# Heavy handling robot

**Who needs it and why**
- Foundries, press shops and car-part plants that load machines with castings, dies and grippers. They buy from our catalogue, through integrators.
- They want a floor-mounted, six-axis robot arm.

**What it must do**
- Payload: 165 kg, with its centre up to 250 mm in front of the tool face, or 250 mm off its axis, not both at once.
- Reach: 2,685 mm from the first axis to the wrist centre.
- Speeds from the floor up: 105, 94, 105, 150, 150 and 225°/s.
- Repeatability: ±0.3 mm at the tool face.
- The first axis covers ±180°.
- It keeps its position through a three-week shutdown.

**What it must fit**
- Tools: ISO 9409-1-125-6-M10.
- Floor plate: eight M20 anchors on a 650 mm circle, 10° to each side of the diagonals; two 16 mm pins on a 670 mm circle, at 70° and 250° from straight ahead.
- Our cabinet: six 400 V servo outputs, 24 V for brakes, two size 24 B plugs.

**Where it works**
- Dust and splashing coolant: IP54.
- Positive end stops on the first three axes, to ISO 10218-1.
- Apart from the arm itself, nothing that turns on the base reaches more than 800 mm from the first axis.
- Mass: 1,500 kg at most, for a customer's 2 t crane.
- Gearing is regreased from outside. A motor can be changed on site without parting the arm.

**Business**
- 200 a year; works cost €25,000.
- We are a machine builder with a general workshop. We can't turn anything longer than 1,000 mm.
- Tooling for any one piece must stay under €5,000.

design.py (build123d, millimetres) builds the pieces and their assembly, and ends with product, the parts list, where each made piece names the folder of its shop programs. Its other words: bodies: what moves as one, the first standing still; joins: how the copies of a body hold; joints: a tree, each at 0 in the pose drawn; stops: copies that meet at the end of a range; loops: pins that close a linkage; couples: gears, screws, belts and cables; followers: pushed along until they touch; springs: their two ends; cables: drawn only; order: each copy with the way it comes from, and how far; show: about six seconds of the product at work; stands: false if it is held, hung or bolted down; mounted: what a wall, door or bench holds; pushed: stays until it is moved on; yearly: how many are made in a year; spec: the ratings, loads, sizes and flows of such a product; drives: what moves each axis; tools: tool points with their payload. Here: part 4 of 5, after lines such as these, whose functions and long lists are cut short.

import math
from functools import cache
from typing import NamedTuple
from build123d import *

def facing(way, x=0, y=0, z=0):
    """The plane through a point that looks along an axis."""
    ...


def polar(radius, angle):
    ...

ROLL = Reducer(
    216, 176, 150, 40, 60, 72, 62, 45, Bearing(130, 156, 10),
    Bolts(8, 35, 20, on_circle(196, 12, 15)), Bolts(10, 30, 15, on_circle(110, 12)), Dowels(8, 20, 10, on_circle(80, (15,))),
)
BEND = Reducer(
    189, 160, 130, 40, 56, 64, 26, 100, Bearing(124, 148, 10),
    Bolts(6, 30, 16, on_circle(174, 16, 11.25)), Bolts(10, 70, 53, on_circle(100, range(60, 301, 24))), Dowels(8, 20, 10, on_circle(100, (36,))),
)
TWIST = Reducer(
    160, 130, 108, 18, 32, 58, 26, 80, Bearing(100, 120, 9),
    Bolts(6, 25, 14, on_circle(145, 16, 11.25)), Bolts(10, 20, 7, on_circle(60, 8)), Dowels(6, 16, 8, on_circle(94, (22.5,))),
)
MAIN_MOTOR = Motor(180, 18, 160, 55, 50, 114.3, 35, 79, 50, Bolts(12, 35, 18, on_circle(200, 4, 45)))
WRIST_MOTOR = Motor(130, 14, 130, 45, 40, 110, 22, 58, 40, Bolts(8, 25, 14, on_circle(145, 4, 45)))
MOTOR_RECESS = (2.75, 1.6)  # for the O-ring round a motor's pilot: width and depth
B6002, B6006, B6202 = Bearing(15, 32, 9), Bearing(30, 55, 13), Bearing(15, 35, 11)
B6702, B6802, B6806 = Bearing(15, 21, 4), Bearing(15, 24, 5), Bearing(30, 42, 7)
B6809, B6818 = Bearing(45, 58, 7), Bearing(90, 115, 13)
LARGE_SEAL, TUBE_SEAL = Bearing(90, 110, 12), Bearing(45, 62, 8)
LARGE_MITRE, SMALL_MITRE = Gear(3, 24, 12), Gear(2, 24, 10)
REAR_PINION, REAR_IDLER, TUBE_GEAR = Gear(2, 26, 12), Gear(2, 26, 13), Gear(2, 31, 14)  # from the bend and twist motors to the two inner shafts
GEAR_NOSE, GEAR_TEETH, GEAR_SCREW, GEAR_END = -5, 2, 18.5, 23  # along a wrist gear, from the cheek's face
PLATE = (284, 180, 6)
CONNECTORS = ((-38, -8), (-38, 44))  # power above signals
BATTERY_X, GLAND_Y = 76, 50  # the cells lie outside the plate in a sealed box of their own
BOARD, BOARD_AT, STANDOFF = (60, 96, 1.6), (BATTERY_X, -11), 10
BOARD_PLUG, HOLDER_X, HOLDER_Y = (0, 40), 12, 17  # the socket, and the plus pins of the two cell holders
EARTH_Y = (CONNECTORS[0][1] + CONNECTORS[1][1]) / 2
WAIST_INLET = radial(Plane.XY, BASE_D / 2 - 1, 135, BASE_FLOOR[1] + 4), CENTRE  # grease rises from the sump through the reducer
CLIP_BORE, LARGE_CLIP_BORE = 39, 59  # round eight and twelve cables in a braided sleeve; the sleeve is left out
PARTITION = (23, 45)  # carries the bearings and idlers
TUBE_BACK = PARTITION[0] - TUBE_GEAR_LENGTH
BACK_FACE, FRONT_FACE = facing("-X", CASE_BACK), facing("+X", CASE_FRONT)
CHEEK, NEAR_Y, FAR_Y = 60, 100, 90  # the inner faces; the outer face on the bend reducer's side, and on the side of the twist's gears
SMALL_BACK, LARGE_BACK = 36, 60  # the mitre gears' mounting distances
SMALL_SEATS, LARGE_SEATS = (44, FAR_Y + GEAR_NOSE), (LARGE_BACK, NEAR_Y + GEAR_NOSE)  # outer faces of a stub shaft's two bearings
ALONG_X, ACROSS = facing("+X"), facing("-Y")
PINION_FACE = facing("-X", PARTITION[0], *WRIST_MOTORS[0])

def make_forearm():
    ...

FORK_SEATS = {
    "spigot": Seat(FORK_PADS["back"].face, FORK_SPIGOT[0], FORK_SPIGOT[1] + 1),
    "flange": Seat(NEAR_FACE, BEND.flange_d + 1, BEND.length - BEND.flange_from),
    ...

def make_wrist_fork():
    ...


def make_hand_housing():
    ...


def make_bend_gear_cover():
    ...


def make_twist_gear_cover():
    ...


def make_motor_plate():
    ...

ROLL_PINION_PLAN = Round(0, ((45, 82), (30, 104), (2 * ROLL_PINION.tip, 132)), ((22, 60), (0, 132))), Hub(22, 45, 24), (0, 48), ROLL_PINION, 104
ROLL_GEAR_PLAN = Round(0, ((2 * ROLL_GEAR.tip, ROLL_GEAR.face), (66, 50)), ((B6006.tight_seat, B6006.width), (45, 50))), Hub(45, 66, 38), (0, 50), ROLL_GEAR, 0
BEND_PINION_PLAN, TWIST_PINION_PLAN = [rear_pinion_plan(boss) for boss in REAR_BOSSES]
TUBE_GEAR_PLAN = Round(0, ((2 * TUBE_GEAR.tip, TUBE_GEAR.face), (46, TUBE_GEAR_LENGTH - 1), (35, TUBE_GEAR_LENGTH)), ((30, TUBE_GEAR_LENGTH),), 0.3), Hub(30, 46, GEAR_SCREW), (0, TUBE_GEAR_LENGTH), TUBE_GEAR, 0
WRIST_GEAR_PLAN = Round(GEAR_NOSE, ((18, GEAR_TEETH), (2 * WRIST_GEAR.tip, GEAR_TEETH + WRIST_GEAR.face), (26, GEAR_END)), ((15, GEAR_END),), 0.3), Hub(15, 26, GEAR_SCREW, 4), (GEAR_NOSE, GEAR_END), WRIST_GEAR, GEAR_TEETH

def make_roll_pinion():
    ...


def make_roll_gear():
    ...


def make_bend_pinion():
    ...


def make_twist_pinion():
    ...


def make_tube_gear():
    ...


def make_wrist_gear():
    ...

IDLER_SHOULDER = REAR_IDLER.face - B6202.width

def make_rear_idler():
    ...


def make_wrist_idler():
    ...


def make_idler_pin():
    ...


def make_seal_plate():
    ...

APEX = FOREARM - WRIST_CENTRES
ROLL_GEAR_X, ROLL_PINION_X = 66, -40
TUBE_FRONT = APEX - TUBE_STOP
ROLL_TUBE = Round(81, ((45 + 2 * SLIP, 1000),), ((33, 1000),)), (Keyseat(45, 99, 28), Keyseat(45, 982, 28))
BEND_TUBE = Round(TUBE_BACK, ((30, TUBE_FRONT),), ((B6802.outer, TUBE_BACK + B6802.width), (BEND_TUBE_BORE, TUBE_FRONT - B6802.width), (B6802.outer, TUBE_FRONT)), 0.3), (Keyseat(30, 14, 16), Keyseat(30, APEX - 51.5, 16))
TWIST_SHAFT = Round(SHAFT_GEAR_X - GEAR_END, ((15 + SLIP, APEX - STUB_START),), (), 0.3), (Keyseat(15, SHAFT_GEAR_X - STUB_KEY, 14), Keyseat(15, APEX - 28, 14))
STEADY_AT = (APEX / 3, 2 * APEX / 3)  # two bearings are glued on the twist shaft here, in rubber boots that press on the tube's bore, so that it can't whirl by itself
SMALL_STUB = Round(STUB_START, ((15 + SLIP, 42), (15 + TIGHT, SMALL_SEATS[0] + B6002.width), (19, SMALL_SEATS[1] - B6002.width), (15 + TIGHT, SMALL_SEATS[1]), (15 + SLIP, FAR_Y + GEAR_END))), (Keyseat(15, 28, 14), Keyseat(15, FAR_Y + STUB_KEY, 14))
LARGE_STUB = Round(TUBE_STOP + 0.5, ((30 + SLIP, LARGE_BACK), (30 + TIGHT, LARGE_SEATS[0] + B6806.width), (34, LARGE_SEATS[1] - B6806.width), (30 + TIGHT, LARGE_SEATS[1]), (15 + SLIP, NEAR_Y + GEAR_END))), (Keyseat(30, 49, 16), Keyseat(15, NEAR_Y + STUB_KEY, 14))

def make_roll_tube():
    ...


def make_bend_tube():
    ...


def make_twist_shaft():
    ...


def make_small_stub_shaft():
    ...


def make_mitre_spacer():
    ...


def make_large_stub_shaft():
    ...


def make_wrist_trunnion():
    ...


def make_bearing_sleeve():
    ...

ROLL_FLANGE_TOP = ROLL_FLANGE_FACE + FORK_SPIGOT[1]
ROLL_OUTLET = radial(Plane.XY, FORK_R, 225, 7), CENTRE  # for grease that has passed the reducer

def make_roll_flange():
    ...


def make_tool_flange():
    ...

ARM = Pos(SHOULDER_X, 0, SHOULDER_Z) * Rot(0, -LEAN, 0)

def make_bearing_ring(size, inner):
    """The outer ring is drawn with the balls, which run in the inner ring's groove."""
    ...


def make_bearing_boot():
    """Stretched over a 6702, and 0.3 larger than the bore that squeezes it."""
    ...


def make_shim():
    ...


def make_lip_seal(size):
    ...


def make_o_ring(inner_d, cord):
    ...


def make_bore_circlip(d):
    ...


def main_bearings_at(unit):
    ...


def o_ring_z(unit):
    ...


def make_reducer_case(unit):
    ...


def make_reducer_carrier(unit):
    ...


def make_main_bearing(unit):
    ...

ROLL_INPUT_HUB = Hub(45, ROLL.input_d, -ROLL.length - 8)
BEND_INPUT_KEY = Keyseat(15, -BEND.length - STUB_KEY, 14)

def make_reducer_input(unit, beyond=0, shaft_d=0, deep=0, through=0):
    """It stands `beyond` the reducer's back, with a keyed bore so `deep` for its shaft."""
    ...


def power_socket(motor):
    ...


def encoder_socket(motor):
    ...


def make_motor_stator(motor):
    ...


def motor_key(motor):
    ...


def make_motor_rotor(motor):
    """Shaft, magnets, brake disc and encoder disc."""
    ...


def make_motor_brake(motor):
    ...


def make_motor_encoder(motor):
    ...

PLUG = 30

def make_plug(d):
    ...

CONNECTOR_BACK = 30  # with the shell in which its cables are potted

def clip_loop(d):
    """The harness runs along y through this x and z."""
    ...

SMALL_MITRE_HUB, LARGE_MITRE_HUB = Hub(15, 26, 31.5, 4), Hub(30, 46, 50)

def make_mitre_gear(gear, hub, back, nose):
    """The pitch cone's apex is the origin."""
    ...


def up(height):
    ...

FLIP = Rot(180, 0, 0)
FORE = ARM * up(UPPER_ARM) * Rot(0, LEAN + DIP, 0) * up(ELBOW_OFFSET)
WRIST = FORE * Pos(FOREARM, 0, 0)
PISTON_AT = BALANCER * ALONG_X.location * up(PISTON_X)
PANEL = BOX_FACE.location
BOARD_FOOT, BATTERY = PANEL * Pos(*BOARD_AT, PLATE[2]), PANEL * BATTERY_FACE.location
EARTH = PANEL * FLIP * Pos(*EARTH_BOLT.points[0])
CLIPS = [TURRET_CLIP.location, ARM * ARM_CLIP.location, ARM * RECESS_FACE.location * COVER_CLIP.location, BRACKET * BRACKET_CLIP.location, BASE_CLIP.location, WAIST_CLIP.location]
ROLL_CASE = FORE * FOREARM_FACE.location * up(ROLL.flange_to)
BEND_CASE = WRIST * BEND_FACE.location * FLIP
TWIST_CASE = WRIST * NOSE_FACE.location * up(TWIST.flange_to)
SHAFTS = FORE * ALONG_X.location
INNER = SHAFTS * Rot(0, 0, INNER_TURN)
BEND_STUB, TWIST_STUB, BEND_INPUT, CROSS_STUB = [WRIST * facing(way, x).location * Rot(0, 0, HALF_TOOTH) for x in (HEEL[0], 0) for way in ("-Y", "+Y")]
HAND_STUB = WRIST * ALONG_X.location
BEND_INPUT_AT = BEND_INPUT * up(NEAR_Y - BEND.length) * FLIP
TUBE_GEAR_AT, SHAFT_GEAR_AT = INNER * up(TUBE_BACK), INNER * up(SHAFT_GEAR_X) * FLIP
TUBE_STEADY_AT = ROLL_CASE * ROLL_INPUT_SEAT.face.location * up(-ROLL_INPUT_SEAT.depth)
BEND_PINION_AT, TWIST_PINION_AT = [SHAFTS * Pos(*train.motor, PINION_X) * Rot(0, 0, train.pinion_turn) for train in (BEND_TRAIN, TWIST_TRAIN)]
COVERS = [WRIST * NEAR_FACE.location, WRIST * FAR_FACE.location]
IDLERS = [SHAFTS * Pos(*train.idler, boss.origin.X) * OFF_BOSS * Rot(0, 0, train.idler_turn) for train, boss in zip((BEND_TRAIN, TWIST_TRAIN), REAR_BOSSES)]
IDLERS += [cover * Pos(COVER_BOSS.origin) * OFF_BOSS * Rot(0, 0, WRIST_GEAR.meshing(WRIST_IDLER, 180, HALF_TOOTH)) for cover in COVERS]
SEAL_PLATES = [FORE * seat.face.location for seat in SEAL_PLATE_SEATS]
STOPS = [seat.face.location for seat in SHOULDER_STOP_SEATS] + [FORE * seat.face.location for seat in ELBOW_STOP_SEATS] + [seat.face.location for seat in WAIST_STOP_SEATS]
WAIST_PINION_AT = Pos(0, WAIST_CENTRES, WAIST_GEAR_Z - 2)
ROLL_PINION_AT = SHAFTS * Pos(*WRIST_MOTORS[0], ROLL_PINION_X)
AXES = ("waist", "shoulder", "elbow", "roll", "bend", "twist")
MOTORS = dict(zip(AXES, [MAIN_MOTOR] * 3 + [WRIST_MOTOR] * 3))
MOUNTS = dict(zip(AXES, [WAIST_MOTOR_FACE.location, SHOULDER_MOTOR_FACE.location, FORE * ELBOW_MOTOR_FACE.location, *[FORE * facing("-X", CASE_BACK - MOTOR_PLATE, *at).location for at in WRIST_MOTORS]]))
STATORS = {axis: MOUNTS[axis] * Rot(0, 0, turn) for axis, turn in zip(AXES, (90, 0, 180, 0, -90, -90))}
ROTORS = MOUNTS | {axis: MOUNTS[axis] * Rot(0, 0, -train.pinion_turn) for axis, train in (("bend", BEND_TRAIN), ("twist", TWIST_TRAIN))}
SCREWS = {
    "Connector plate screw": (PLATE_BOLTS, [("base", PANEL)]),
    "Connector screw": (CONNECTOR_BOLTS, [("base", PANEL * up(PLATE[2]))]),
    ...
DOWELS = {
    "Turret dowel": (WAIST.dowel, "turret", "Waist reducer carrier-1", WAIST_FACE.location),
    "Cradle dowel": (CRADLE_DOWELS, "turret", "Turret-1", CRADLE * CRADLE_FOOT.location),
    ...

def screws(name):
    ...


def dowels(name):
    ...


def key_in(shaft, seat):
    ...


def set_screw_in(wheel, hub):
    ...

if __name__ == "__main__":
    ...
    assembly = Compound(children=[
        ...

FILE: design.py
        ROTORS["elbow"] * make_motor_rotor(MAIN_MOTOR),  # Main motor rotor-3
        STATORS["elbow"] * make_motor_brake(MAIN_MOTOR),  # Main motor brake-3
        STATORS["elbow"] * make_motor_encoder(MAIN_MOTOR),  # Main motor encoder-3
        STATORS["elbow"] * up(-MOTOR_RECESS[1] / 2) * make_o_ring(*MAIN_MOTOR.o_ring),  # Motor O-ring-3
        key_in(ROTORS["elbow"], motor_key(MAIN_MOTOR)),  # Main motor key-3
        STATORS["elbow"] * power_socket(MAIN_MOTOR).location * make_plug(20),  # Power plug-3
        STATORS["elbow"] * encoder_socket(MAIN_MOTOR).location * make_plug(12),  # Encoder plug-3
        FORE * BACK_FACE.location * make_motor_plate(),  # Motor plate-1
        STATORS["roll"] * make_motor_stator(WRIST_MOTOR),  # Wrist motor stator-1
        ROTORS["roll"] * make_motor_rotor(WRIST_MOTOR),  # Wrist motor rotor-1
        STATORS["roll"] * make_motor_brake(WRIST_MOTOR),  # Wrist motor brake-1
        STATORS["roll"] * make_motor_encoder(WRIST_MOTOR),  # Wrist motor encoder-1
        key_in(ROTORS["roll"], motor_key(WRIST_MOTOR)),  # Wrist motor key-1
        STATORS["roll"] * power_socket(WRIST_MOTOR).location * make_plug(20),  # Power plug-4
        STATORS["roll"] * encoder_socket(WRIST_MOTOR).location * make_plug(12),  # Encoder plug-4
        STATORS["bend"] * make_motor_stator(WRIST_MOTOR),  # Wrist motor stator-2
        ROTORS["bend"] * make_motor_rotor(WRIST_MOTOR),  # Wrist motor rotor-2
        STATORS["bend"] * make_motor_brake(WRIST_MOTOR),  # Wrist motor brake-2
        STATORS["bend"] * make_motor_encoder(WRIST_MOTOR),  # Wrist motor encoder-2
        key_in(ROTORS["bend"], motor_key(WRIST_MOTOR)),  # Wrist motor key-2
        STATORS["bend"] * power_socket(WRIST_MOTOR).location * make_plug(20),  # Power plug-5
        STATORS["bend"] * encoder_socket(WRIST_MOTOR).location * make_plug(12),  # Encoder plug-5
        STATORS["twist"] * make_motor_stator(WRIST_MOTOR),  # Wrist motor stator-3
        ROTORS["twist"] * make_motor_rotor(WRIST_MOTOR),  # Wrist motor rotor-3
        STATORS["twist"] * make_motor_brake(WRIST_MOTOR),  # Wrist motor brake-3
        STATORS["twist"] * make_motor_encoder(WRIST_MOTOR),  # Wrist motor encoder-3
        key_in(ROTORS["twist"], motor_key(WRIST_MOTOR)),  # Wrist motor key-3
        STATORS["twist"] * power_socket(WRIST_MOTOR).location * make_plug(20),  # Power plug-6
        STATORS["twist"] * encoder_socket(WRIST_MOTOR).location * make_plug(12),  # Encoder plug-6
        *[STATORS[axis] * up(-MOTOR_RECESS[1] / 2) * make_o_ring(*WRIST_MOTOR.o_ring) for axis in AXES[3:]],  # Wrist motor O-ring
        ROLL_PINION_AT * make_roll_pinion(),  # Roll pinion-1
        set_screw_in(ROLL_PINION_AT, ROLL_PINION_PLAN[1]),  # Set screw M5-2
        FORE * PINION_FACE.location * FLIP * up(10) * make_bearing_ring(B6809, False),  # Bearing 6809 outer ring-1
        FORE * PINION_FACE.location * FLIP * up(10) * make_bearing_ring(B6809, True),  # Bearing 6809 inner ring-1
        SHAFTS * up(ROLL_GEAR_X) * make_roll_gear(),  # Roll gear-1
        set_screw_in(SHAFTS * up(ROLL_GEAR_X), ROLL_GEAR_PLAN[1]),  # Set screw M5-3
        SHAFTS * make_roll_tube(),  # Roll tube-1
        key_in(SHAFTS, ROLL_TUBE[1][0]),  # Long key-1
        key_in(SHAFTS, ROLL_TUBE[1][1]),  # Long key-2
        FORE * make_forearm(),  # Forearm-1
        *[at * make_seal_plate() for at in SEAL_PLATES],  # Seal plate
        *[at * up(-TUBE_SEAL.width) * make_lip_seal(TUBE_SEAL) for at in SEAL_PLATES],  # Tube seal
        ROLL_CASE * make_reducer_case(ROLL),  # Roll reducer case-1
        ROLL_CASE * make_reducer_carrier(ROLL),  # Roll reducer carrier-1
        ROLL_CASE * make_reducer_input(ROLL, 16, 45, 38, 36),  # Roll reducer input-1
        ROLL_CASE * up(main_bearings_at(ROLL)[0]) * make_main_bearing(ROLL),  # Roll main bearing-1
        ROLL_CASE * up(main_bearings_at(ROLL)[1]) * make_main_bearing(ROLL),  # Roll main bearing-2
        ROLL_CASE * up(o_ring_z(ROLL)) * make_o_ring(ROLL.body_d - 5, 3),  # Roll O-ring-1
        set_screw_in(ROLL_CASE, ROLL_INPUT_HUB),  # Set screw M5-4
        ROLL_CASE * make_roll_flange(),  # Roll flange-1
        INNER * make_bend_tube(),  # Bend tube-1
        key_in(INNER, BEND_TUBE[1][0]),  # Low key-1
        key_in(INNER, BEND_TUBE[1][1]),  # Low key-2
        SHAFTS * up(PARTITION[0]) * make_bearing_ring(B6006, False),  # Bearing 6006 outer ring-1
        SHAFTS * up(PARTITION[0]) * make_bearing_ring(B6006, True),  # Bearing 6006 inner ring-1
        SHAFTS * up(ROLL_GEAR_X) * make_bearing_ring(B6006, False),  # Bearing 6006 outer ring-2
        SHAFTS * up(ROLL_GEAR_X) * make_bearing_ring(B6006, True),  # Bearing 6006 inner ring-2
        ROLL_CASE * up(ROLL_FLANGE_TOP - B6006.width) * make_bearing_ring(B6006, False),  # Bearing 6006 outer ring-3
        ROLL_CASE * up(ROLL_FLANGE_TOP - B6006.width) * make_bearing_ring(B6006, True),  # Bearing 6006 inner ring-3
        INNER * up(APEX) * FLIP * make_mitre_gear(LARGE_MITRE, LARGE_MITRE_HUB, LARGE_BACK, 4),  # Large mitre gear-1
        set_screw_in(INNER * up(APEX) * FLIP, LARGE_MITRE_HUB),  # Set screw M5-5
        TUBE_GEAR_AT * make_tube_gear(),  # Tube gear-1
        set_screw_in(TUBE_GEAR_AT, TUBE_GEAR_PLAN[1]),  # Set screw M5-6
        INNER * make_twist_shaft(),  # Twist shaft-1
        key_in(INNER, TWIST_SHAFT[1][0]),  # Short key-7
        key_in(INNER, TWIST_SHAFT[1][1]),  # Short key-8
        *[SHAFTS * up(at) * make_bearing_ring(B6702, False) for at in STEADY_AT],  # Bearing 6702 outer ring
        *[SHAFTS * up(at) * make_bearing_ring(B6702, True) for at in STEADY_AT],  # Bearing 6702 inner ring
        *[SHAFTS * up(at) * make_bearing_boot() for at in STEADY_AT],  # Bearing boot
        SHAFTS * up(TUBE_BACK) * make_bearing_ring(B6802, False),  # Bearing 6802 outer ring-1
        SHAFTS * up(TUBE_BACK) * make_bearing_ring(B6802, True),  # Bearing 6802 inner ring-1
        SHAFTS * up(TUBE_FRONT - B6802.width) * make_bearing_ring(B6802, False),  # Bearing 6802 outer ring-2
        SHAFTS * up(TUBE_FRONT - B6802.width) * make_bearing_ring(B6802, True),  # Bearing 6802 inner ring-2
        INNER * up(APEX) * FLIP * make_mitre_gear(SMALL_MITRE, SMALL_MITRE_HUB, SMALL_BACK, 1),  # Small mitre gear-1

        set_screw_in(INNER * up(APEX) * FLIP, SMALL_MITRE_HUB),  # Set screw M4-1
        SHAFT_GEAR_AT * make_wrist_gear(),  # Wrist gear-1
        set_screw_in(SHAFT_GEAR_AT, WRIST_GEAR_PLAN[1]),  # Set screw M4-5
        BEND_PINION_AT * make_bend_pinion(),  # Bend pinion-1
        set_screw_in(BEND_PINION_AT, BEND_PINION_PLAN[1]),  # Set screw M5-7
        TWIST_PINION_AT * make_twist_pinion(),  # Twist pinion-1
        set_screw_in(TWIST_PINION_AT, TWIST_PINION_PLAN[1]),  # Set screw M5-8
        *[at * make_rear_idler() for at in IDLERS[:2]],  # Rear idler
        *[at * make_wrist_idler() for at in IDLERS[2:]],  # Wrist idler
        *[at * make_idler_pin() for at in IDLERS],  # Idler pin
        *[at * up(IDLER_SHOULDER) * make_bearing_ring(B6202, False) for at in IDLERS],  # Bearing 6202 outer ring
        *[at * up(IDLER_SHOULDER) * make_bearing_ring(B6202, True) for at in IDLERS],  # Bearing 6202 inner ring
        *[at * make_shim() for at in [*[idler * up(REAR_IDLER.face) for idler in IDLERS], SHAFTS * up(TUBE_FRONT)]],  # Shim
        WRIST * make_wrist_fork(),  # Wrist fork-1
        BEND_STUB * make_large_stub_shaft(),  # Large stub shaft-1
        key_in(BEND_STUB, LARGE_STUB[1][0]),  # Low key-3
        key_in(BEND_STUB, LARGE_STUB[1][1]),  # Short key-9
        BEND_STUB * up(LARGE_SEATS[0]) * make_bearing_ring(B6806, False),  # Bearing 6806 outer ring-1
        BEND_STUB * up(LARGE_SEATS[0]) * make_bearing_ring(B6806, True),  # Bearing 6806 inner ring-1
        BEND_STUB * up(LARGE_SEATS[1] - B6806.width) * make_bearing_ring(B6806, False),  # Bearing 6806 outer ring-2
        BEND_STUB * up(LARGE_SEATS[1] - B6806.width) * make_bearing_ring(B6806, True),  # Bearing 6806 inner ring-2
        TUBE_STEADY_AT * make_bearing_ring(B6806, False),  # Bearing 6806 outer ring-3
        TUBE_STEADY_AT * make_bearing_ring(B6806, True),  # Bearing 6806 inner ring-3
        BEND_STUB * up(LARGE_SEATS[1]) * make_bore_circlip(42),  # Circlip 42-1
        BEND_STUB * make_mitre_gear(LARGE_MITRE, LARGE_MITRE_HUB, LARGE_BACK, 4),  # Large mitre gear-2
        set_screw_in(BEND_STUB, LARGE_MITRE_HUB),  # Set screw M5-9
        TWIST_STUB * make_small_stub_shaft(),  # Small stub shaft-1
        key_in(TWIST_STUB, SMALL_STUB[1][0]),  # Short key-1
        key_in(TWIST_STUB, SMALL_STUB[1][1]),  # Short key-2
        TWIST_STUB * up(SMALL_SEATS[0]) * make_bearing_ring(B6002, False),  # Bearing 6002 outer ring-1
        TWIST_STUB * up(SMALL_SEATS[0]) * make_bearing_ring(B6002, True),  # Bearing 6002 inner ring-1
        TWIST_STUB * up(SMALL_SEATS[1] - B6002.width) * make_bearing_ring(B6002, False),  # Bearing 6002 outer ring-2
        TWIST_STUB * up(SMALL_SEATS[1] - B6002.width) * make_bearing_ring(B6002, True),  # Bearing 6002 inner ring-2
        TWIST_STUB * up(SMALL_SEATS[1]) * make_bore_circlip(32),  # Circlip 32-1
        TWIST_STUB * make_mitre_gear(SMALL_MITRE, SMALL_MITRE_HUB, SMALL_BACK, 1),  # Small mitre gear-2
        set_screw_in(TWIST_STUB, SMALL_MITRE_HUB),  # Set screw M4-2
        CROSS_STUB * make_small_stub_shaft(),  # Small stub shaft-2
        key_in(CROSS_STUB, SMALL_STUB[1][0]),  # Short key-3
        key_in(CROSS_STUB, SMALL_STUB[1][1]),  # Short key-4
        CROSS_STUB * up(SMALL_SEATS[0]) * make_bearing_ring(B6002, False),  # Bearing 6002 outer ring-3
        CROSS_STUB * up(SMALL_SEATS[0]) * make_bearing_ring(B6002, True),  # Bearing 6002 inner ring-3
        CROSS_STUB * up(SMALL_SEATS[1] - B6002.width) * make_bearing_ring(B6002, False),  # Bearing 6002 outer ring-4
        CROSS_STUB * up(SMALL_SEATS[1] - B6002.width) * make_bearing_ring(B6002, True),  # Bearing 6002 inner ring-4
        CROSS_STUB * up(SMALL_SEATS[1]) * make_bore_circlip(32),  # Circlip 32-2
        CROSS_STUB * make_mitre_gear(SMALL_MITRE, SMALL_MITRE_HUB, SMALL_BACK, 1),  # Small mitre gear-3
        set_screw_in(CROSS_STUB, SMALL_MITRE_HUB),  # Set screw M4-3
        HAND_STUB * make_small_stub_shaft(),  # Small stub shaft-3
        key_in(HAND_STUB, SMALL_STUB[1][0]),  # Short key-5
        key_in(HAND_STUB, SMALL_STUB[1][1]),  # Short key-6
        HAND_STUB * up(SMALL_SEATS[0]) * make_bearing_ring(B6002, False),  # Bearing 6002 outer ring-5
        HAND_STUB * up(SMALL_SEATS[0]) * make_bearing_ring(B6002, True),  # Bearing 6002 inner ring-5
        HAND_STUB * up(SMALL_SEATS[1] - B6002.width) * make_bearing_ring(B6002, False),  # Bearing 6002 outer ring-6
        HAND_STUB * up(SMALL_SEATS[1] - B6002.width) * make_bearing_ring(B6002, True),  # Bearing 6002 inner ring-6
        HAND_STUB * up(SMALL_SEATS[1]) * make_bore_circlip(32),  # Circlip 32-3
        HAND_STUB * make_mitre_gear(SMALL_MITRE, SMALL_MITRE_HUB, SMALL_BACK, 1),  # Small mitre gear-4
        set_screw_in(HAND_STUB, SMALL_MITRE_HUB),  # Set screw M4-4
        *[at * make_mitre_spacer() for at in (TWIST_STUB, CROSS_STUB, HAND_STUB)],  # Mitre spacer
        BEND_CASE * make_reducer_case(BEND),  # Bend reducer case-1
        BEND_CASE * make_reducer_carrier(BEND),  # Bend reducer carrier-1
        BEND_INPUT_AT * make_reducer_input(BEND, GEAR_END),  # Bend reducer input-1
        BEND_CASE * up(main_bearings_at(BEND)[0]) * make_main_bearing(BEND),  # Bend main bearing-1
        BEND_CASE * up(main_bearings_at(BEND)[1]) * make_main_bearing(BEND),  # Bend main bearing-2
        BEND_CASE * up(o_ring_z(BEND)) * make_o_ring(BEND.body_d - 5, 3),  # Bend O-ring-1
        key_in(BEND_INPUT_AT, BEND_INPUT_KEY),  # Short key-10
        BEND_STUB * up(NEAR_Y) * make_wrist_gear(),  # Wrist gear-2
        set_screw_in(BEND_STUB * up(NEAR_Y), WRIST_GEAR_PLAN[1]),  # Set screw M4-6
        BEND_INPUT * up(NEAR_Y) * make_wrist_gear(),  # Wrist gear-3
        set_screw_in(BEND_INPUT * up(NEAR_Y), WRIST_GEAR_PLAN[1]),  # Set screw M4-7
        TWIST_STUB * up(FAR_Y) * make_wrist_gear(),  # Wrist gear-4
        set_screw_in(TWIST_STUB * up(FAR_Y), WRIST_GEAR_PLAN[1]),  # Set screw M4-8
        CROSS_STUB * up(FAR_Y) * make_wrist_gear(),  # Wrist gear-5
        set_screw_in(CROSS_STUB * up(FAR_Y), WRIST_GEAR_PLAN[1]),  # Set screw M4-9
        COVERS[0] * make_bend_gear_cover(),  # Bend gear cover-1
        COVERS[1] * make_twist_gear_cover(),  # Twist gear cover-1
        WRIST * make_hand_housing(),  # Hand housing-1
        WRIST * facing("+Y").location * make_wrist_trunnion(),  # Wrist trunnion-1
        HAND_STUB * make_bearing_sleeve(),  # Bearing sleeve-1
        COVERS[1] * up(-B6818.width) * make_bearing_ring(B6818, False),  # Bearing 6818 outer ring-1
        COVERS[1] * up(-B6818.width) * make_bearing_ring(B6818, True),  # Bearing 6818 inner ring-1
        COVERS[1] * up(-B6818.width - FORK_SEATS["seal"].depth) * make_lip_seal(LARGE_SEAL),  # Trunnion seal-1
        TWIST_CASE * make_reducer_case(TWIST),  # Twist reducer case-1
        TWIST_CASE * make_reducer_carrier(TWIST),  # Twist reducer carrier-1
        TWIST_CASE * make_reducer_input(TWIST, 44, 15, 26),  # Twist reducer input-1
        TWIST_CASE * up(main_bearings_at(TWIST)[0]) * make_main_bearing(TWIST),  # Twist main bearing-1
        TWIST_CASE * up(main_bearings_at(TWIST)[1]) * make_main_bearing(TWIST),  # Twist main bearing-2
        TWIST_CASE * up(o_ring_z(TWIST)) * make_o_ring(TWIST.body_d - 5, 3),  # Twist O-ring-1
        TWIST_CASE * make_tool_flange(),  # Tool flange-1
        *screws("Connector plate screw"),  # Connector plate screw
        *screws("Connector screw"),  # Connector screw
        *screws("Board screw"),  # Board screw
        *screws("Battery box screw"),  # Battery box screw
        *screws("Earth screw"),  # Earth screw
        *screws("Waist case screw"),  # Waist case screw
        *screws("Waist gear screw"),  # Waist gear screw
        *screws("Turret screw"),  # Turret screw
        *screws("Main motor screw"),  # Main motor screw
        *screws("Shoulder case screw"),  # Shoulder case screw
        *screws("Hub screw"),  # Hub screw
        *screws("Head screw"),  # Head screw
        *screws("Elbow cover screw"),  # Elbow cover screw
        *screws("Clip screw"),  # Clip screw
        *screws("Bracket screw"),  # Bracket screw
        *screws("Cradle screw"),  # Cradle screw
        *screws("Pivot screw"),  # Pivot screw
        *screws("Cap screw"),  # Cap screw
        *screws("Piston screw"),  # Piston screw
        *screws("Eye screw"),  # Eye screw
        *screws("Elbow case screw"),  # Elbow case screw
        *screws("Motor plate screw"),  # Motor plate screw
        *screws("Wrist motor screw"),  # Wrist motor screw
        *screws("Forearm screw"),  # Forearm screw
        *screws("Roll case screw"),  # Roll case screw
        *screws("Roll flange screw"),  # Roll flange screw
        *screws("Fork screw"),  # Fork screw
        *screws("Bend case screw"),  # Bend case screw
        *screws("Bend carrier screw"),  # Bend carrier screw
        *screws("Trunnion screw"),  # Trunnion screw
        *screws("Sleeve screw"),  # Sleeve screw
        *screws("Twist case screw"),  # Twist case screw
        *screws("Tool flange screw"),  # Tool flange screw
        *screws("Bend cover screw"),  # Bend cover screw
        *screws("Twist cover screw"),  # Twist cover screw
        *screws("Idler screw"),  # Idler screw
        *dowels("Turret dowel"),  # Turret dowel
        *dowels("Cradle dowel"),  # Cradle dowel
        *dowels("Hub dowel"),  # Hub dowel
        *dowels("Head dowel"),  # Head dowel
        *dowels("Motor plate dowel"),  # Motor plate dowel
        *dowels("Forearm dowel"),  # Forearm dowel
        *dowels("Roll flange dowel"),  # Roll flange dowel
        *dowels("Fork dowel"),  # Fork dowel
        *dowels("Bend cover dowel"),  # Bend cover dowel
        *dowels("Twist cover dowel"),  # Twist cover dowel
        *dowels("Hand dowel"),  # Hand dowel
        *dowels("Tool flange dowel"),  # Tool flange dowel
    ])


# ================================================================ bodies
def screw_set(name, k=0):
    count = len(SCREWS[name][0].points)
    return [f"{name}-{k * count + n + 1}" for n in range(count)]


def dowel_set(name):
    return [f"{name}-{n + 1}" for n in range(len(DOWELS[name][0].points))]


BODIES = {
    "base": ["Base-1", "Cable tube-1", "Connector plate-1", "Power connector-1", "Signal connector-1", "Battery board-1", "Battery gland-1", "Battery gasket-1",
        "Battery box-1", "Lock washer-1", "Earth terminal-1", "Lock washer-2", "Waist reducer case-1", "Waist main bearing-1", "Waist main bearing-2", "Waist O-ring-1",
        "Large harness clip-1", "Grease nipple-1", "Stop pin-5", "Stop pin-6", "Stop pin-7", "Waist buffer-1", "Waist buffer-2"],
    "stop lever": ["Stop lever-1"],
    "turret": ["Waist reducer carrier-1", "Turret-1", "Waist seal-1", "Main motor stator-1", "Main motor brake-1", "Main motor encoder-1", "Motor O-ring-1",
        "Power plug-1", "Encoder plug-1", "Shoulder reducer case-1", "Shoulder main bearing-1", "Shoulder main bearing-2", "Shoulder O-ring-1", "Main motor stator-2",
        "Main motor brake-2", "Main motor encoder-2", "Motor O-ring-2", "Power plug-2", "Encoder plug-2", "Stop pin-1", "Buffer-1", "Stop pin-2", "Buffer-2",
        "Screw plug-1", "Grease nipple-2", "Screw plug-2", "Harness clip-1", "Large harness clip-2", "Balancer cradle-1", "Pivot pin-1", "Pivot pin-2"],
    "waist input": ["Waist reducer input-1", "Waist gear-1"],
    "waist rotor": ["Main motor rotor-1", "Main motor key-1", "Waist pinion-1", "Set screw M5-1"],
    "upper arm": ["Shoulder reducer carrier-1", "Harness clip-2", "Harness clip-3", "Upper arm-1", "Elbow cover-1", "Cover plug-1", "Crank pin-1", "Crank circlip-1",
        "Eye bearing inner ring-1", "Elbow reducer carrier-1"],
    "shoulder rotor": ["Shoulder reducer input-1", "Main motor rotor-2", "Main motor key-2"],
    "forearm": ["Stop pin-3", "Buffer-3", "Stop pin-4", "Buffer-4", "Grease nipple-3", "Screw plug-3", "Screw plug-4", "Screw plug-5", "Grease nipple-4", "Grease nipple-7",
        "Harness clip-4", "Harness bracket-1", "Elbow reducer case-1", "Elbow main bearing-1", "Elbow main bearing-2", "Elbow O-ring-1", "Elbow housing-1",
        "Main motor stator-3", "Main motor brake-3", "Main motor encoder-3", "Motor O-ring-3", "Power plug-3", "Encoder plug-3", "Motor plate-1", "Wrist motor stator-1",
        "Wrist motor brake-1", "Wrist motor encoder-1", "Power plug-4", "Encoder plug-4", "Wrist motor stator-2", "Wrist motor brake-2", "Wrist motor encoder-2",
        "Power plug-5", "Encoder plug-5", "Wrist motor stator-3", "Wrist motor brake-3", "Wrist motor encoder-3", "Power plug-6", "Encoder plug-6",
        "Wrist motor O-ring-1", "Wrist motor O-ring-2", "Wrist motor O-ring-3", "Bearing 6809 outer ring-1", "Forearm-1", "Seal plate-1", "Seal plate-2", "Tube seal-1",
        "Tube seal-2", "Roll reducer case-1", "Roll main bearing-1", "Roll main bearing-2", "Roll O-ring-1", "Bearing 6006 outer ring-1",
        "Idler pin-1", "Idler pin-2", "Bearing 6202 inner ring-1", "Bearing 6202 inner ring-2", "Shim-1", "Shim-2"],
    "wrist": ["Grease nipple-5", "Screw plug-6", "Grease nipple-8", "Taper plug-1", "Taper plug-4", "Taper plug-5", "Roll reducer carrier-1", "Roll flange-1",
        "Bearing 6006 outer ring-3", "Wrist fork-1", "Bearing 6806 outer ring-1", "Bearing 6806 outer ring-2", "Circlip 42-1", "Bearing 6002 outer ring-1",
        "Bearing 6002 outer ring-2", "Circlip 32-1", "Bend reducer case-1", "Bend main bearing-1", "Bend main bearing-2", "Bend O-ring-1", "Bend gear cover-1",
        "Twist gear cover-1", "Bearing 6818 outer ring-1", "Trunnion seal-1", "Idler pin-3", "Idler pin-4", "Bearing 6202 inner ring-3", "Bearing 6202 inner ring-4",
        "Shim-3", "Shim-4"],
    "hand": ["Grease nipple-6", "Screw plug-7", "Taper plug-2", "Bearing 6002 outer ring-3", "Bearing 6002 outer ring-4", "Circlip 32-2", "Bearing 6002 outer ring-5",
        "Bearing 6002 outer ring-6", "Circlip 32-3", "Bend reducer carrier-1", "Hand housing-1", "Wrist trunnion-1", "Bearing sleeve-1", "Bearing 6818 inner ring-1",
        "Twist reducer case-1", "Twist main bearing-1", "Twist main bearing-2", "Twist O-ring-1"],
    "balancer rod": ["Eye bearing outer ring-1", "Balancer piston-1", "Balancer rod-1", "Rod eye-1", "Eye cover-1", "Rod pin-1"],
    "balancer": ["Pivot bush-1", "Pivot bush-2", "Balancer barrel-1", "Balancer cap-1", "Rod guide-1", "Guide bush-1", "Guide bush-2", "Outer spring-1",
        "Middle spring-1", "Inner spring-1"],
    "elbow rotor": ["Elbow reducer input-1", "Main motor rotor-3", "Main motor key-3"],
    "roll rotor": ["Wrist motor rotor-1", "Wrist motor key-1", "Roll pinion-1", "Set screw M5-2", "Bearing 6809 inner ring-1"],
    "bend rotor": ["Wrist motor rotor-2", "Wrist motor key-2", "Bend pinion-1", "Set screw M5-7"],
    "twist rotor": ["Wrist motor rotor-3", "Wrist motor key-3", "Twist pinion-1", "Set screw M5-8"],
    "rear bend idler": ["Rear idler-1", "Bearing 6202 outer ring-1"],
    "rear twist idler": ["Rear idler-2", "Bearing 6202 outer ring-2"],
    "roll input": ["Roll gear-1", "Set screw M5-3", "Roll tube-1", "Long key-1", "Long key-2", "Roll reducer input-1", "Set screw M5-4", "Bearing 6006 outer ring-2",
        "Bearing 6806 outer ring-3"],
    "bend tube": ["Bend tube-1", "Low key-1", "Low key-2", "Bearing 6006 inner ring-1", "Bearing 6006 inner ring-2", "Bearing 6006 inner ring-3", "Large mitre gear-1",
        "Set screw M5-5", "Tube gear-1", "Set screw M5-6", "Bearing 6802 outer ring-1", "Bearing 6802 outer ring-2", "Bearing 6702 outer ring-1", "Bearing 6702 outer ring-2",
        "Bearing boot-1", "Bearing boot-2", "Bearing 6806 inner ring-3"],
    "twist shaft": ["Twist shaft-1", "Short key-7", "Short key-8", "Bearing 6702 inner ring-1", "Bearing 6702 inner ring-2", "Bearing 6802 inner ring-1",
        "Bearing 6802 inner ring-2", "Shim-5", "Small mitre gear-1", "Set screw M4-1", "Wrist gear-1", "Set screw M4-5"],
    "bend stub": ["Large stub shaft-1", "Low key-3", "Short key-9", "Bearing 6806 inner ring-1", "Bearing 6806 inner ring-2", "Large mitre gear-2", "Set screw M5-9",
        "Wrist gear-2", "Set screw M4-6"],
    "bend idler": ["Wrist idler-1", "Bearing 6202 outer ring-3"],
    "bend input": ["Bend reducer input-1", "Short key-10", "Wrist gear-3", "Set screw M4-7"],
    "twist stub": ["Small stub shaft-1", "Short key-1", "Short key-2", "Bearing 6002 inner ring-1", "Bearing 6002 inner ring-2", "Small mitre gear-2", "Set screw M4-2",
        "Mitre spacer-1", "Wrist gear-4", "Set screw M4-8"],
    "twist idler": ["Wrist idler-2", "Bearing 6202 outer ring-4"],
    "cross stub": ["Small stub shaft-2", "Short key-3", "Short key-4", "Bearing 6002 inner ring-3", "Bearing 6002 inner ring-4", "Small mitre gear-3", "Set screw M4-3",
        "Mitre spacer-2", "Wrist gear-5", "Set screw M4-9"],
    "twist input": ["Small stub shaft-3", "Short key-5", "Short key-6", "Bearing 6002 inner ring-5", "Bearing 6002 inner ring-6", "Small mitre gear-4",
        "Set screw M4-4", "Mitre spacer-3", "Twist reducer input-1"],
    "flange": ["Twist reducer carrier-1", "Tool flange-1", "Taper plug-3"],
}
for kind, (_, screw_sets) in SCREWS.items():
    for number, (holder, _) in enumerate(screw_sets):
        BODIES[holder] += screw_set(kind, number)
for kind, (_, holder, _, _) in DOWELS.items():
    BODIES[holder] += dowel_set(kind)
BODIES["base"] += [f"Standoff-{n + 1}" for n in range(4)]


# ================================================================ harness
# Rails, all but the battery's from the cabinet, which is left out. Its two-channel stop circuit cuts the six drives and the brake rail.
# Each rail from the cabinet has its fuse there, and each drive trips on overcurrent and on its motor's thermistor.
#   400 V three-phase from each of six drives: 16 A (48 A peak) to waist, shoulder and elbow, 6 A (18 A peak) to roll, bend and twist,
#     through the power connector and one screened 4 x 2.5 + 2 x 0.75 mm2 cable to each motor's power plug.
#   24 V, 6 A from the six brake outputs: 1.2 A to each main brake and 0.8 A to each wrist brake, on the pair in the same cable.
#   5 V, 1 A from the six encoder inputs: through the signal connector and one screened cable to each encoder plug, with data and thermistor pairs.
#   3.6 V, 1 mA from the battery board: through a gland to the signal connector's back, where it joins the battery pair of each encoder cable.
#   Protective earth: from the power connector to its own screw, and in each power cable to the motor's frame.
POWER_D, SIGNAL_D = 12, 7
TERMINALS = PLATE[2] - CONNECTOR_BACK
PLUG_Y, POWER_Y, SIGNAL_Y = BOARD_AT[1] + BOARD_PLUG[1], CONNECTORS[0][1], CONNECTORS[1][1]


def spots(body, frame, *points):
    """Corners of a cable's way; a fourth number is the radius of a free loop."""
    return [(body, (frame * Pos(*p[:3])).position, *p[3:]) for p in points]


def bent(bends, radius):
    """Points and directions along straights that are joined by arcs, which are smaller where the straights are short."""
    runs = [b[1] - a[1] for a, b in zip(bends, bends[1:])]
    ways = [run.normalized() for run in runs]
    turns = [0, *[math.tan(math.radians(a.get_angle(b) / 2)) for a, b in zip(ways, ways[1:])], 0]
    room = [0.97 * run.length / (a + b) for run, a, b in zip(runs, turns, turns[1:])]
    path = [(*bends[0], ways[0])]
    for k, (body, p, *loop) in enumerate(bends[1:-1]):
        reach = min(*(loop or [radius]), room[k], room[k + 1]) * turns[k + 1]
        path += [(body, p - ways[k] * reach, ways[k]), (body, p + ways[k + 1] * reach, ways[k + 1])]
    return path + [(*bends[-1], ways[-1])]


TRUNK = bent(
    spots("base", up(42), (-250, 0, 0), (-190, 0, 0), (-120, 175, 0), (60, 175, 0), (165, 100, 0), (165, 0, 0), (0, 0, 0))
    + spots("turret", Pos(), (0, 0, 422), (-150, 20, 400), (-150, 330, 400), (130, 325, 430), (240, 153, 515), (535, 153, 515), (562, -88, 520, 120))
    + spots("upper arm", ARM, (20, -245, -70), (52, -245, 35), (97, -245, 72), (74, -245, 204), (10, -260, 380), (-15, -320, 830), (-15, -320, 1100))
    + spots("forearm", FORE, (-25, -408, -135))
    + spots("forearm", CLIPS[3] * Pos(clip_loop(CLIP_BORE)[0], 0, clip_loop(CLIP_BORE)[1]), (0, 80, 0, 200), (0, -36, 0)),
    62,
)
# Where each motor's power and signal cables lie in the bundle (radius, angle), and how many of the trunk's points they follow.
LAY = {"waist": ((21.5, 225), (19, 315), 17), "shoulder": ((21.5, 45), (19, 135), 19), "elbow": ((9, 225), (13.8, 180), None), "roll": ((9, 315), (13.8, 270), None), "bend": ((9, 45), (13.8, 0), None), "twist": ((9, 135), (13.8, 90), None)}
# From the trunk to the plug: the body and its frame; then, for power and for signals, the corners and the straight run into the plug.
BRANCHES = {
    "waist": ("turret", Pos(), [(-150, 370, 500), 60], [(-150, 330, 600), 60]),
    "shoulder": ("turret", Pos(), [(130, 345, 430), (330, 250, 490), (492, 235, 510), 48], [(130, 355, 445), (330, 266, 490), (482, 255, 510), 55]),
    "elbow": ("forearm", FORE, [(-200, -140, 165), (-200, 160, 150), (-200, 160, -150), 62], [(-212, -140, 165), (-212, 154, 155), 120]),
    "roll": ("forearm", FORE, [(-186, -130, 160), (-186, 160, 150), 60], [(-222, -140, 155), (-222, 152, 148), 75]),
    "bend": ("forearm", FORE, [(-125, -150, 212), 44], [(-185, -140, 185), 35]),
    "twist": ("forearm", FORE, [(-145, -165, 208), 42], [(-205, -175, 175), 30]),
}


def motor_cable(axis, signal):
    radius, angle = LAY[axis][signal]
    side, last, path = Vector(0, *polar(radius, angle)), TRUNK[0][2], []
    for body, p, way in TRUNK[: LAY[axis][2]]:
        if last.get_angle(way) > 0.01:
            side = side.rotate(Axis((0, 0, 0), last.cross(way)), last.get_angle(way))
        path.append((body, p + side, last := way))
    x, y = CONNECTORS[signal]
    inlet = spots("base", PANEL, (x + 17 * (AXES.index(axis) - 2.5), y, TERMINALS))[0]
    body, frame, *ways = BRANCHES[axis]
    *bends, lead = ways[signal]
    socket = STATORS[axis] * (encoder_socket if signal else power_socket)(MOTORS[axis]).location
    tail = bent([path[-1][:2], (body, path[-1][1] + last * 35), *spots(body, frame, *bends), *spots(body, socket, (0, 0, PLUG + lead), (0, 0, PLUG))], 55)
    return {"d": SIGNAL_D if signal else POWER_D, "finish": "black rubber", "through": [[b, list(p), list(w)] for b, p, w in [(*inlet, Vector(1, 0, 0)), *path, *tail[1:]]]}


def panel_lead(d, finish, *points):
    return {"d": d, "finish": finish, "through": [[b, list(p), list(w)] for b, p, w in bent(spots("base", PANEL, *points), 3.2 * d)]}


CABLES = [motor_cable(axis, signal) for axis in AXES for signal in (0, 1)] + [
    panel_lead(3, "red plastic", *[(BATTERY_X, y, z) for y, z in ((PLUG_Y, PLATE[2] + STANDOFF + BOARD[2]), (PLUG_Y, 39), (GLAND_Y, 39), (GLAND_Y, -50))], (13, SIGNAL_Y, -50), (13, SIGNAL_Y, TERMINALS)),
    panel_lead(3, "green plastic", (-76, EARTH_Y, -3.8), (-55, EARTH_Y, -3.8), (-55, EARTH_Y, -45), (-55, POWER_Y, -45), (-55, POWER_Y, TERMINALS)),
]


# ================================================================ order of assembly
def way_of(frame):
    return list(frame.z_axis.direction)


def put(names, frame=Pos(), travel=200):
    """The copies come in against the frame's z."""
    return {"put": [names] if isinstance(names, str) else names, "from": way_of(frame), "travel": travel}


def group(name, *steps):
    return {"group": name, "steps": list(steps)}


def screw_in(name, k=0):
    bolts, sets = SCREWS[name]
    return put(screw_set(name, k), sets[k][1], bolts.length + 2)


def rings(name, n=1):
    return [f"{name} outer ring-{n}", f"{name} inner ring-{n}"]


def key_on(names, shaft):
    return put(names, shaft * Rot(0, 90, 0), 15)


def lock(name, wheel):
    return put(name, wheel * Rot(0, -90, 0), 12)


def reducer(name, frame):
    unit = [f"{name} reducer {part}-1" for part in ("case", "carrier", "input")] + [f"{name} main bearing-{n}" for n in (1, 2)]
    return [put(unit, frame), put(f"{name} O-ring-1", frame * FLIP, 120)]


def dowel_in(name):
    return put(dowel_set(name), DOWELS[name][3], 30)


def motor(axis):
    name, n = ("Main", "Wrist")[AXES.index(axis) // 3], AXES.index(axis) % 3 + 1
    seal = put(f"{'Motor' if name == 'Main' else 'Wrist motor'} O-ring-{n}", MOUNTS[axis] * FLIP, 90)
    return [put([f"{name} motor {part}-{n}" for part in ("stator", "rotor", "brake", "encoder")], MOUNTS[axis]), key_on(f"{name} motor key-{n}", ROTORS[axis]), seal]


def stop(n, sleeve):
    return [group(f"stop {n}", put(f"Stop pin-{n}"), put(sleeve, STOPS[n - 1] * FLIP, 100)), put(f"@stop {n}", STOPS[n - 1], 70)]


def small_stub(n, frame):
    keys = [f"Short key-{2 * n - 1}", f"Short key-{2 * n}"]
    bearings = put(rings("Bearing 6002", 2 * n - 1), frame * FLIP, 40), put(rings("Bearing 6002", 2 * n), frame, 50)
    return group(f"stub {n}", put(f"Small stub shaft-{n}", frame), *bearings, put(f"Mitre spacer-{n}", frame * FLIP, 30), key_on(keys, frame))


def idler(n, gear):
    frame = IDLERS[n - 1]
    parts = put(gear), put(rings("Bearing 6202", n), frame, 30), put(f"Idler pin-{n}", frame * FLIP, 40), put(f"Shim-{n}", frame, 20)
    return [group(f"idler {n}", *parts), put(f"@idler {n}", frame * FLIP, 100)]


def mitre_into_fork(name, shift):
    """It is held in the middle of the gears' room, and then pushed out to its place."""
    return {"put": [name], "path": [[0, shift, 0], [-120 * v for v in way_of(SHAFTS)]]}


NEAR, FAR, BACKWARD = ACROSS.location, ACROSS.location * FLIP, SHAFTS * FLIP
# The harness is drawn in last, and its clips are opened for it; they are listed with their links
# The springs are loaded in a press, and a split spacer under the eye holds the rod at its fitted length until the arm first leans further back.
# With the spacer back in, the balancer comes off unloaded. Press and spacer are left out
ORDER = [
    group("base", put("Base-1"), put("Large harness clip-1", CLIPS[4], 80), screw_in("Clip screw", 4)), put("@base"), put("Cable tube-1"),
    put("Grease nipple-1", WAIST_INLET[0].location, 20), *stop(5, "Waist buffer-1"), *stop(6, "Waist buffer-2"), *stop(7, "Stop lever-1"),
    group("waist reducer", *reducer("Waist", Pos()), dowel_in("Turret dowel")), put("@waist reducer", travel=300), screw_in("Waist case screw"),
    put("Waist gear-1"), screw_in("Waist gear screw"),
    put("Turret-1"), put(screw_set("Turret screw"), travel=155), put("Waist seal-1", travel=40), put("Screw plug-1", travel=20),
    group("waist motor", *motor("waist"), put("Waist pinion-1", FLIP), lock("Set screw M5-1", WAIST_PINION_AT)), put("@waist motor"), screw_in("Main motor screw", 0),
    group("shoulder reducer", *reducer("Shoulder", NEAR), dowel_in("Hub dowel")), put("@shoulder reducer", NEAR), screw_in("Shoulder case screw"),
    *stop(1, "Buffer-1"), *stop(2, "Buffer-2"), put(["Grease nipple-2", "Screw plug-2"], FAR, 30),
    group("shoulder motor", *motor("shoulder")), put("@shoulder motor", FAR), screw_in("Main motor screw", 1),
    put("Harness clip-1", CLIPS[0], 15), screw_in("Clip screw", 0), put("Large harness clip-2", CLIPS[5], 30), screw_in("Clip screw", 5),
    group("upper arm", put("Upper arm-1"), put("Crank pin-1", NEAR), put("Harness clip-2", CLIPS[1], 30), screw_in("Clip screw", 1)), put("@upper arm", NEAR, 300), screw_in("Hub screw"),
    group("elbow reducer", *reducer("Elbow", NEAR), dowel_in("Head dowel")),
    group("elbow motor", *motor("elbow")),
    group(
        "elbow", put("Elbow housing-1"), put("@elbow reducer", NEAR), screw_in("Elbow case screw"), *stop(3, "Buffer-3"), *stop(4, "Buffer-4"),
        put(["Grease nipple-3", "Screw plug-3"], FAR, 100), put("Grease nipple-4", FORE, 20), put("@elbow motor", FAR, 300), screw_in("Main motor screw", 2),
        put(rings("Bearing 6809"), BACKWARD), put(rings("Bearing 6006", 1), BACKWARD), *idler(1, "Rear idler-1"), dowel_in("Motor plate dowel"), dowel_in("Forearm dowel"),
    ),
    put("@elbow", FAR), screw_in("Head screw"), put("Elbow cover-1", NEAR), screw_in("Elbow cover screw"), put("Cover plug-1", NEAR), put("Harness clip-3", NEAR), screw_in("Clip screw", 2),
    group("roll tube", put("Roll tube-1"), key_on("Long key-2", SHAFTS)),
    group("roll reducer", *reducer("Roll", SHAFTS), dowel_in("Roll flange dowel"), put(rings("Bearing 6806", 3), BACKWARD), put("@roll tube", BACKWARD), lock("Set screw M5-4", SHAFTS)),
    group(
        "forearm", put("Forearm-1"), *[put(f"{kind}-{n + 1}", at, 80) for n, at in enumerate(SEAL_PLATES) for kind in ("Seal plate", "Tube seal")], put("Grease nipple-7", FORE * FLIP, 20),
        put("@roll reducer", SHAFTS, 1000), screw_in("Roll case screw"),
        key_on("Long key-1", SHAFTS), put("Roll gear-1", BACKWARD), lock("Set screw M5-3", SHAFTS), put(rings("Bearing 6006", 2), BACKWARD),
    ),
    put("@forearm", SHAFTS), *[put(name, SHAFTS, 120) for name in screw_set("Forearm screw")],
    put("Roll flange-1", SHAFTS), screw_in("Roll flange screw"), dowel_in("Fork dowel"), put("Taper plug-1", ROLL_CASE * ROLL_OUTLET[0].location, 20),
    group("bend tube", put("Bend tube-1"), put(rings("Bearing 6006", 3), SHAFTS), key_on("Low key-2", INNER), put("Large mitre gear-1", SHAFTS), lock("Set screw M5-5", INNER)),
    put("@bend tube", SHAFTS, 1200), key_on("Low key-1", INNER), put("Tube gear-1", BACKWARD), put("Set screw M5-6", FAR, 130),
    group(
        "twist shaft", put("Twist shaft-1"), put(rings("Bearing 6702", 1), BACKWARD, 500), put(rings("Bearing 6702", 2), SHAFTS, 500),
        put("Bearing boot-1", BACKWARD, 500), put("Bearing boot-2", SHAFTS, 500), put(rings("Bearing 6802", 2), SHAFTS),
        put("Shim-5", SHAFTS), key_on("Short key-8", INNER), put("Small mitre gear-1", SHAFTS), lock("Set screw M4-1", INNER),
    ),
    put("@twist shaft", SHAFTS, 1200), put(rings("Bearing 6802", 1), BACKWARD), key_on("Short key-7", INNER), put("Wrist gear-1", BACKWARD), put("Set screw M4-5", FAR, 130), put(["Screw plug-4", "Screw plug-5"], FAR, 30),
    *idler(2, "Rear idler-2"), put("Motor plate-1", BACKWARD), screw_in("Motor plate screw"),
    group("roll motor", *motor("roll"), put("Roll pinion-1", SHAFTS), lock("Set screw M5-2", SHAFTS)), put("@roll motor", BACKWARD), screw_in("Wrist motor screw", 0),
    group("bend motor", *motor("bend"), put("Bend pinion-1", SHAFTS), lock("Set screw M5-7", BEND_PINION_AT)), put("@bend motor", BACKWARD, 300), screw_in("Wrist motor screw", 1),
    group("twist motor", *motor("twist"), put("Twist pinion-1", SHAFTS), lock("Set screw M5-8", TWIST_PINION_AT)), put("@twist motor", BACKWARD, 300), screw_in("Wrist motor screw", 2),
    put("Harness bracket-1", BACKWARD, 300), screw_in("Bracket screw"), put("Harness clip-4", BACKWARD, 30), screw_in("Clip screw", 3),
    small_stub(1, TWIST_STUB), small_stub(2, CROSS_STUB), small_stub(3, HAND_STUB),
    group("large stub", put("Large stub shaft-1"), put(rings("Bearing 6806", 1), FAR), put(rings("Bearing 6806", 2), NEAR), key_on(["Low key-3", "Short key-9"], BEND_STUB)),
    group("sleeve", put("Bearing sleeve-1"), put("@stub 3", SHAFTS), put("Circlip 32-3", SHAFTS, 50), put("Small mitre gear-4", BACKWARD), lock("Set screw M4-4", HAND_STUB)),
    group("trunnion", put("Wrist trunnion-1"), put("@stub 2", FAR), put("Circlip 32-2", FAR, 50), put("Small mitre gear-3", NEAR), lock("Set screw M4-3", CROSS_STUB), put(rings("Bearing 6818"), FAR)),
    group("twist reducer", *reducer("Twist", SHAFTS), dowel_in("Tool flange dowel")),
    group(
        "hand", put("Hand housing-1"), put(["Grease nipple-6", "Screw plug-7"], BACKWARD, 20), put("Taper plug-2", FORE * FLIP, 20), put("@sleeve", SHAFTS), screw_in("Sleeve screw"),
        put("@twist reducer", SHAFTS), screw_in("Twist case screw"), put("Tool flange-1", SHAFTS), screw_in("Tool flange screw"), put("Taper plug-3", SHAFTS, 20),
    ),
    group("bend reducer", *reducer("Bend", NEAR), key_on("Short key-10", BEND_INPUT), dowel_in("Hand dowel")),
    group("bend cover", put("Bend gear cover-1"), *idler(3, "Wrist idler-1"), screw_in("Idler screw", 0), put("Taper plug-4", NEAR, 20)),
    group("twist cover", put("Twist gear cover-1"), *idler(4, "Wrist idler-2"), screw_in("Idler screw", 1), put("Taper plug-5", FAR, 20)),
    group(
        "wrist", put("Wrist fork-1"), put(["Grease nipple-5", "Screw plug-6", "Grease nipple-8"], FORE * FLIP, 30), put("Trunnion seal-1", FAR, 50),
        mitre_into_fork("Large mitre gear-2", 30), put("@large stub", NEAR), put("Circlip 42-1", NEAR, 50), lock("Set screw M5-9", BEND_STUB),
        mitre_into_fork("Small mitre gear-2", -5), put("@stub 1", FAR), put("Circlip 32-1", FAR, 50), lock("Set screw M4-2", TWIST_STUB),
        put("@hand", SHAFTS), put("@bend reducer", NEAR), screw_in("Bend case screw"), screw_in("Bend carrier screw"), put("@trunnion", FAR), screw_in("Trunnion screw"),
        put(["Wrist gear-2", "Wrist gear-3"], NEAR), lock(["Set screw M4-6", "Set screw M4-7"], BEND_STUB), dowel_in("Bend cover dowel"),
        put(["Wrist gear-4", "Wrist gear-5"], FAR), lock(["Set screw M4-8", "Set screw M4-9"], TWIST_STUB), dowel_in("Twist cover dowel"),
    ),
    put("@wrist", SHAFTS), *[put(name, SHAFTS, 60) for name in screw_set("Fork screw")],
    put("@bend cover", NEAR), screw_in("Bend cover screw"), put("@twist cover", FAR), screw_in("Twist cover screw"),
    group("guide", put("Rod guide-1"), put("Guide bush-1", PISTON_AT), put("Guide bush-2", PISTON_AT * FLIP)),
    group("rod", put("Balancer rod-1"), put("Rod eye-1", PISTON_AT), put("Rod pin-1", NEAR), put(rings("Eye bearing"), NEAR)),
    group(
        "balancer", put("Balancer barrel-1"), put("Pivot bush-1", NEAR), put("Pivot bush-2", FAR), put("@guide", PISTON_AT, 300), put("@rod", PISTON_AT, 700),
        *[put(f"{name} spring-1", PISTON_AT * FLIP, 600) for name in ("Inner", "Middle", "Outer")],
        put("Balancer piston-1", PISTON_AT * FLIP), screw_in("Piston screw"), put("Balancer cap-1", PISTON_AT * FLIP), screw_in("Cap screw"),
        put("Balancer cradle-1", FLIP, 300), put("Pivot pin-1", NEAR), screw_in("Pivot screw", 0), put("Pivot pin-2", FAR), screw_in("Pivot screw", 1),
    ),
    put("@balancer", NEAR, 500), *[put(name, travel=110) for name in dowel_set("Cradle dowel") + screw_set("Cradle screw")], put("Crank circlip-1", NEAR, 40), put("Eye cover-1", NEAR), screw_in("Eye screw"),
    *[put(f"{kind} plug-{n + 1}", STATORS[axis] * Rot(0, 90, 0), 12) for n, axis in enumerate(AXES) for kind in ("Power", "Encoder")],
    group(
        "panel", put("Connector plate-1"), put(["Power connector-1", "Signal connector-1"], PANEL), screw_in("Connector screw"),
        put([f"Standoff-{n + 1}" for n in range(4)], BOARD_FOOT, 20), put("Battery gland-1", PANEL, 20), put("Battery board-1", BOARD_FOOT), screw_in("Board screw"),
        put("Battery gasket-1", PANEL), put("Battery box-1", PANEL), screw_in("Battery box screw"),
        put("Lock washer-1", EARTH), put("Earth terminal-1", EARTH), put("Lock washer-2", EARTH), screw_in("Earth screw"),
    ),
    put("@panel", PANEL), screw_in("Connector plate screw"),
]

# ================================================================ product
LIME, BLACK = "#b5cf1c paint", "#262628 paint"
IRON, C45, GEAR_STEEL = "ductile iron", "steel C45", "case-hardening steel 16MnCr5"
MADE = {
    (IRON, BLACK): ("Base", "Balancer cradle"),
    (IRON, LIME): ("Turret", "Upper arm", "Elbow housing", "Forearm", "Wrist fork", "Hand housing", "Balancer barrel", "Rod eye"),
    ("aluminium A356", LIME): ("Bend gear cover", "Twist gear cover", "Balancer cap"),
    ("aluminium 6061-T6", LIME): ("Eye cover",),
    ("aluminium 6061-T6", "aluminium"): ("Seal plate",),
    ("mild steel S235", BLACK): ("Connector plate",),
    ("mild steel S235", LIME): ("Elbow cover", "Motor plate"),
    ("structural steel S355", "zinc steel"): ("Cable tube",),
    (C45, LIME): ("Roll flange", "Rod guide"),
    (C45, "blackened steel"): ("Tool flange", "Wrist trunnion", "Bearing sleeve", "Balancer piston"),
    ("alloy steel 42CrMo4", BLACK): ("Pivot pin",),
    ("alloy steel 42CrMo4", "blackened steel"): ("Crank pin", "Stop lever"),
    ("alloy steel 42CrMo4", "chrome"): ("Balancer rod",),
    ("alloy steel 42CrMo4", "bright steel"): ("Roll tube", "Bend tube", "Twist shaft", "Small stub shaft", "Large stub shaft", "Idler pin"),
    (GEAR_STEEL, "bright steel"): ("Waist pinion", "Waist gear", "Roll pinion", "Roll gear", "Bend pinion", "Twist pinion", "Rear idler", "Tube gear", "Wrist gear", "Wrist idler"),
    ("spring steel", "blackened steel"): ("Outer spring", "Middle spring", "Inner spring"),
    ("PA12", "black plastic"): ("Battery box",),
    ("rubber EPDM", "black rubber"): ("Battery gasket",),
    ("FR4", "green plastic"): ("Battery board",),
    ("alloy steel 42CrMo4", "ground steel"): ("Stop pin",),
    ("structural steel S355", BLACK): ("Harness bracket",),
    (C45, "bright steel"): ("Mitre spacer",),
}
PIECES = {name: {"folder": name.lower().replace(" ", "_"), "material": material, "finish": finish} for (material, finish), names in MADE.items() for name in names}

def bought(name, grams, finish="bright steel", material="steel", **more):
    return {"bought": name, "material": material, "finish": finish, "grams": grams, **more}


def female(holes):
    ends = [[list((holes.face.location * Pos(*p, z)).position) for z in (0, -holes.thread)] for p in holes.points]
    return [{"male": False, "d": holes.tap, "pitch": holes.pitch, "from": a, "to": b} for a, b in ends]


def male(d, pitch, length):
    return [{"male": True, "d": d, "pitch": pitch, "from": [0, 0, 0], "to": [0, 0, -length]}]


# Screws are class 12.9. Screws, set screws and plugs are set with thread-locker, which also seals those that reach a grease room;
# the joint faces of grease rooms and covers that have no O-ring take liquid sealant. Neither is drawn or listed as a join
for kind, (joint, _) in SCREWS.items():
    PIECES[kind] = {"bought": f"ISO4762 M{joint.size}x{joint.length}", "finish": "blackened steel"}
for kind, (joint, *_) in DOWELS.items():
    PIECES[kind] = {"bought": f"ISO2338 {joint.d}x{joint.length}"}
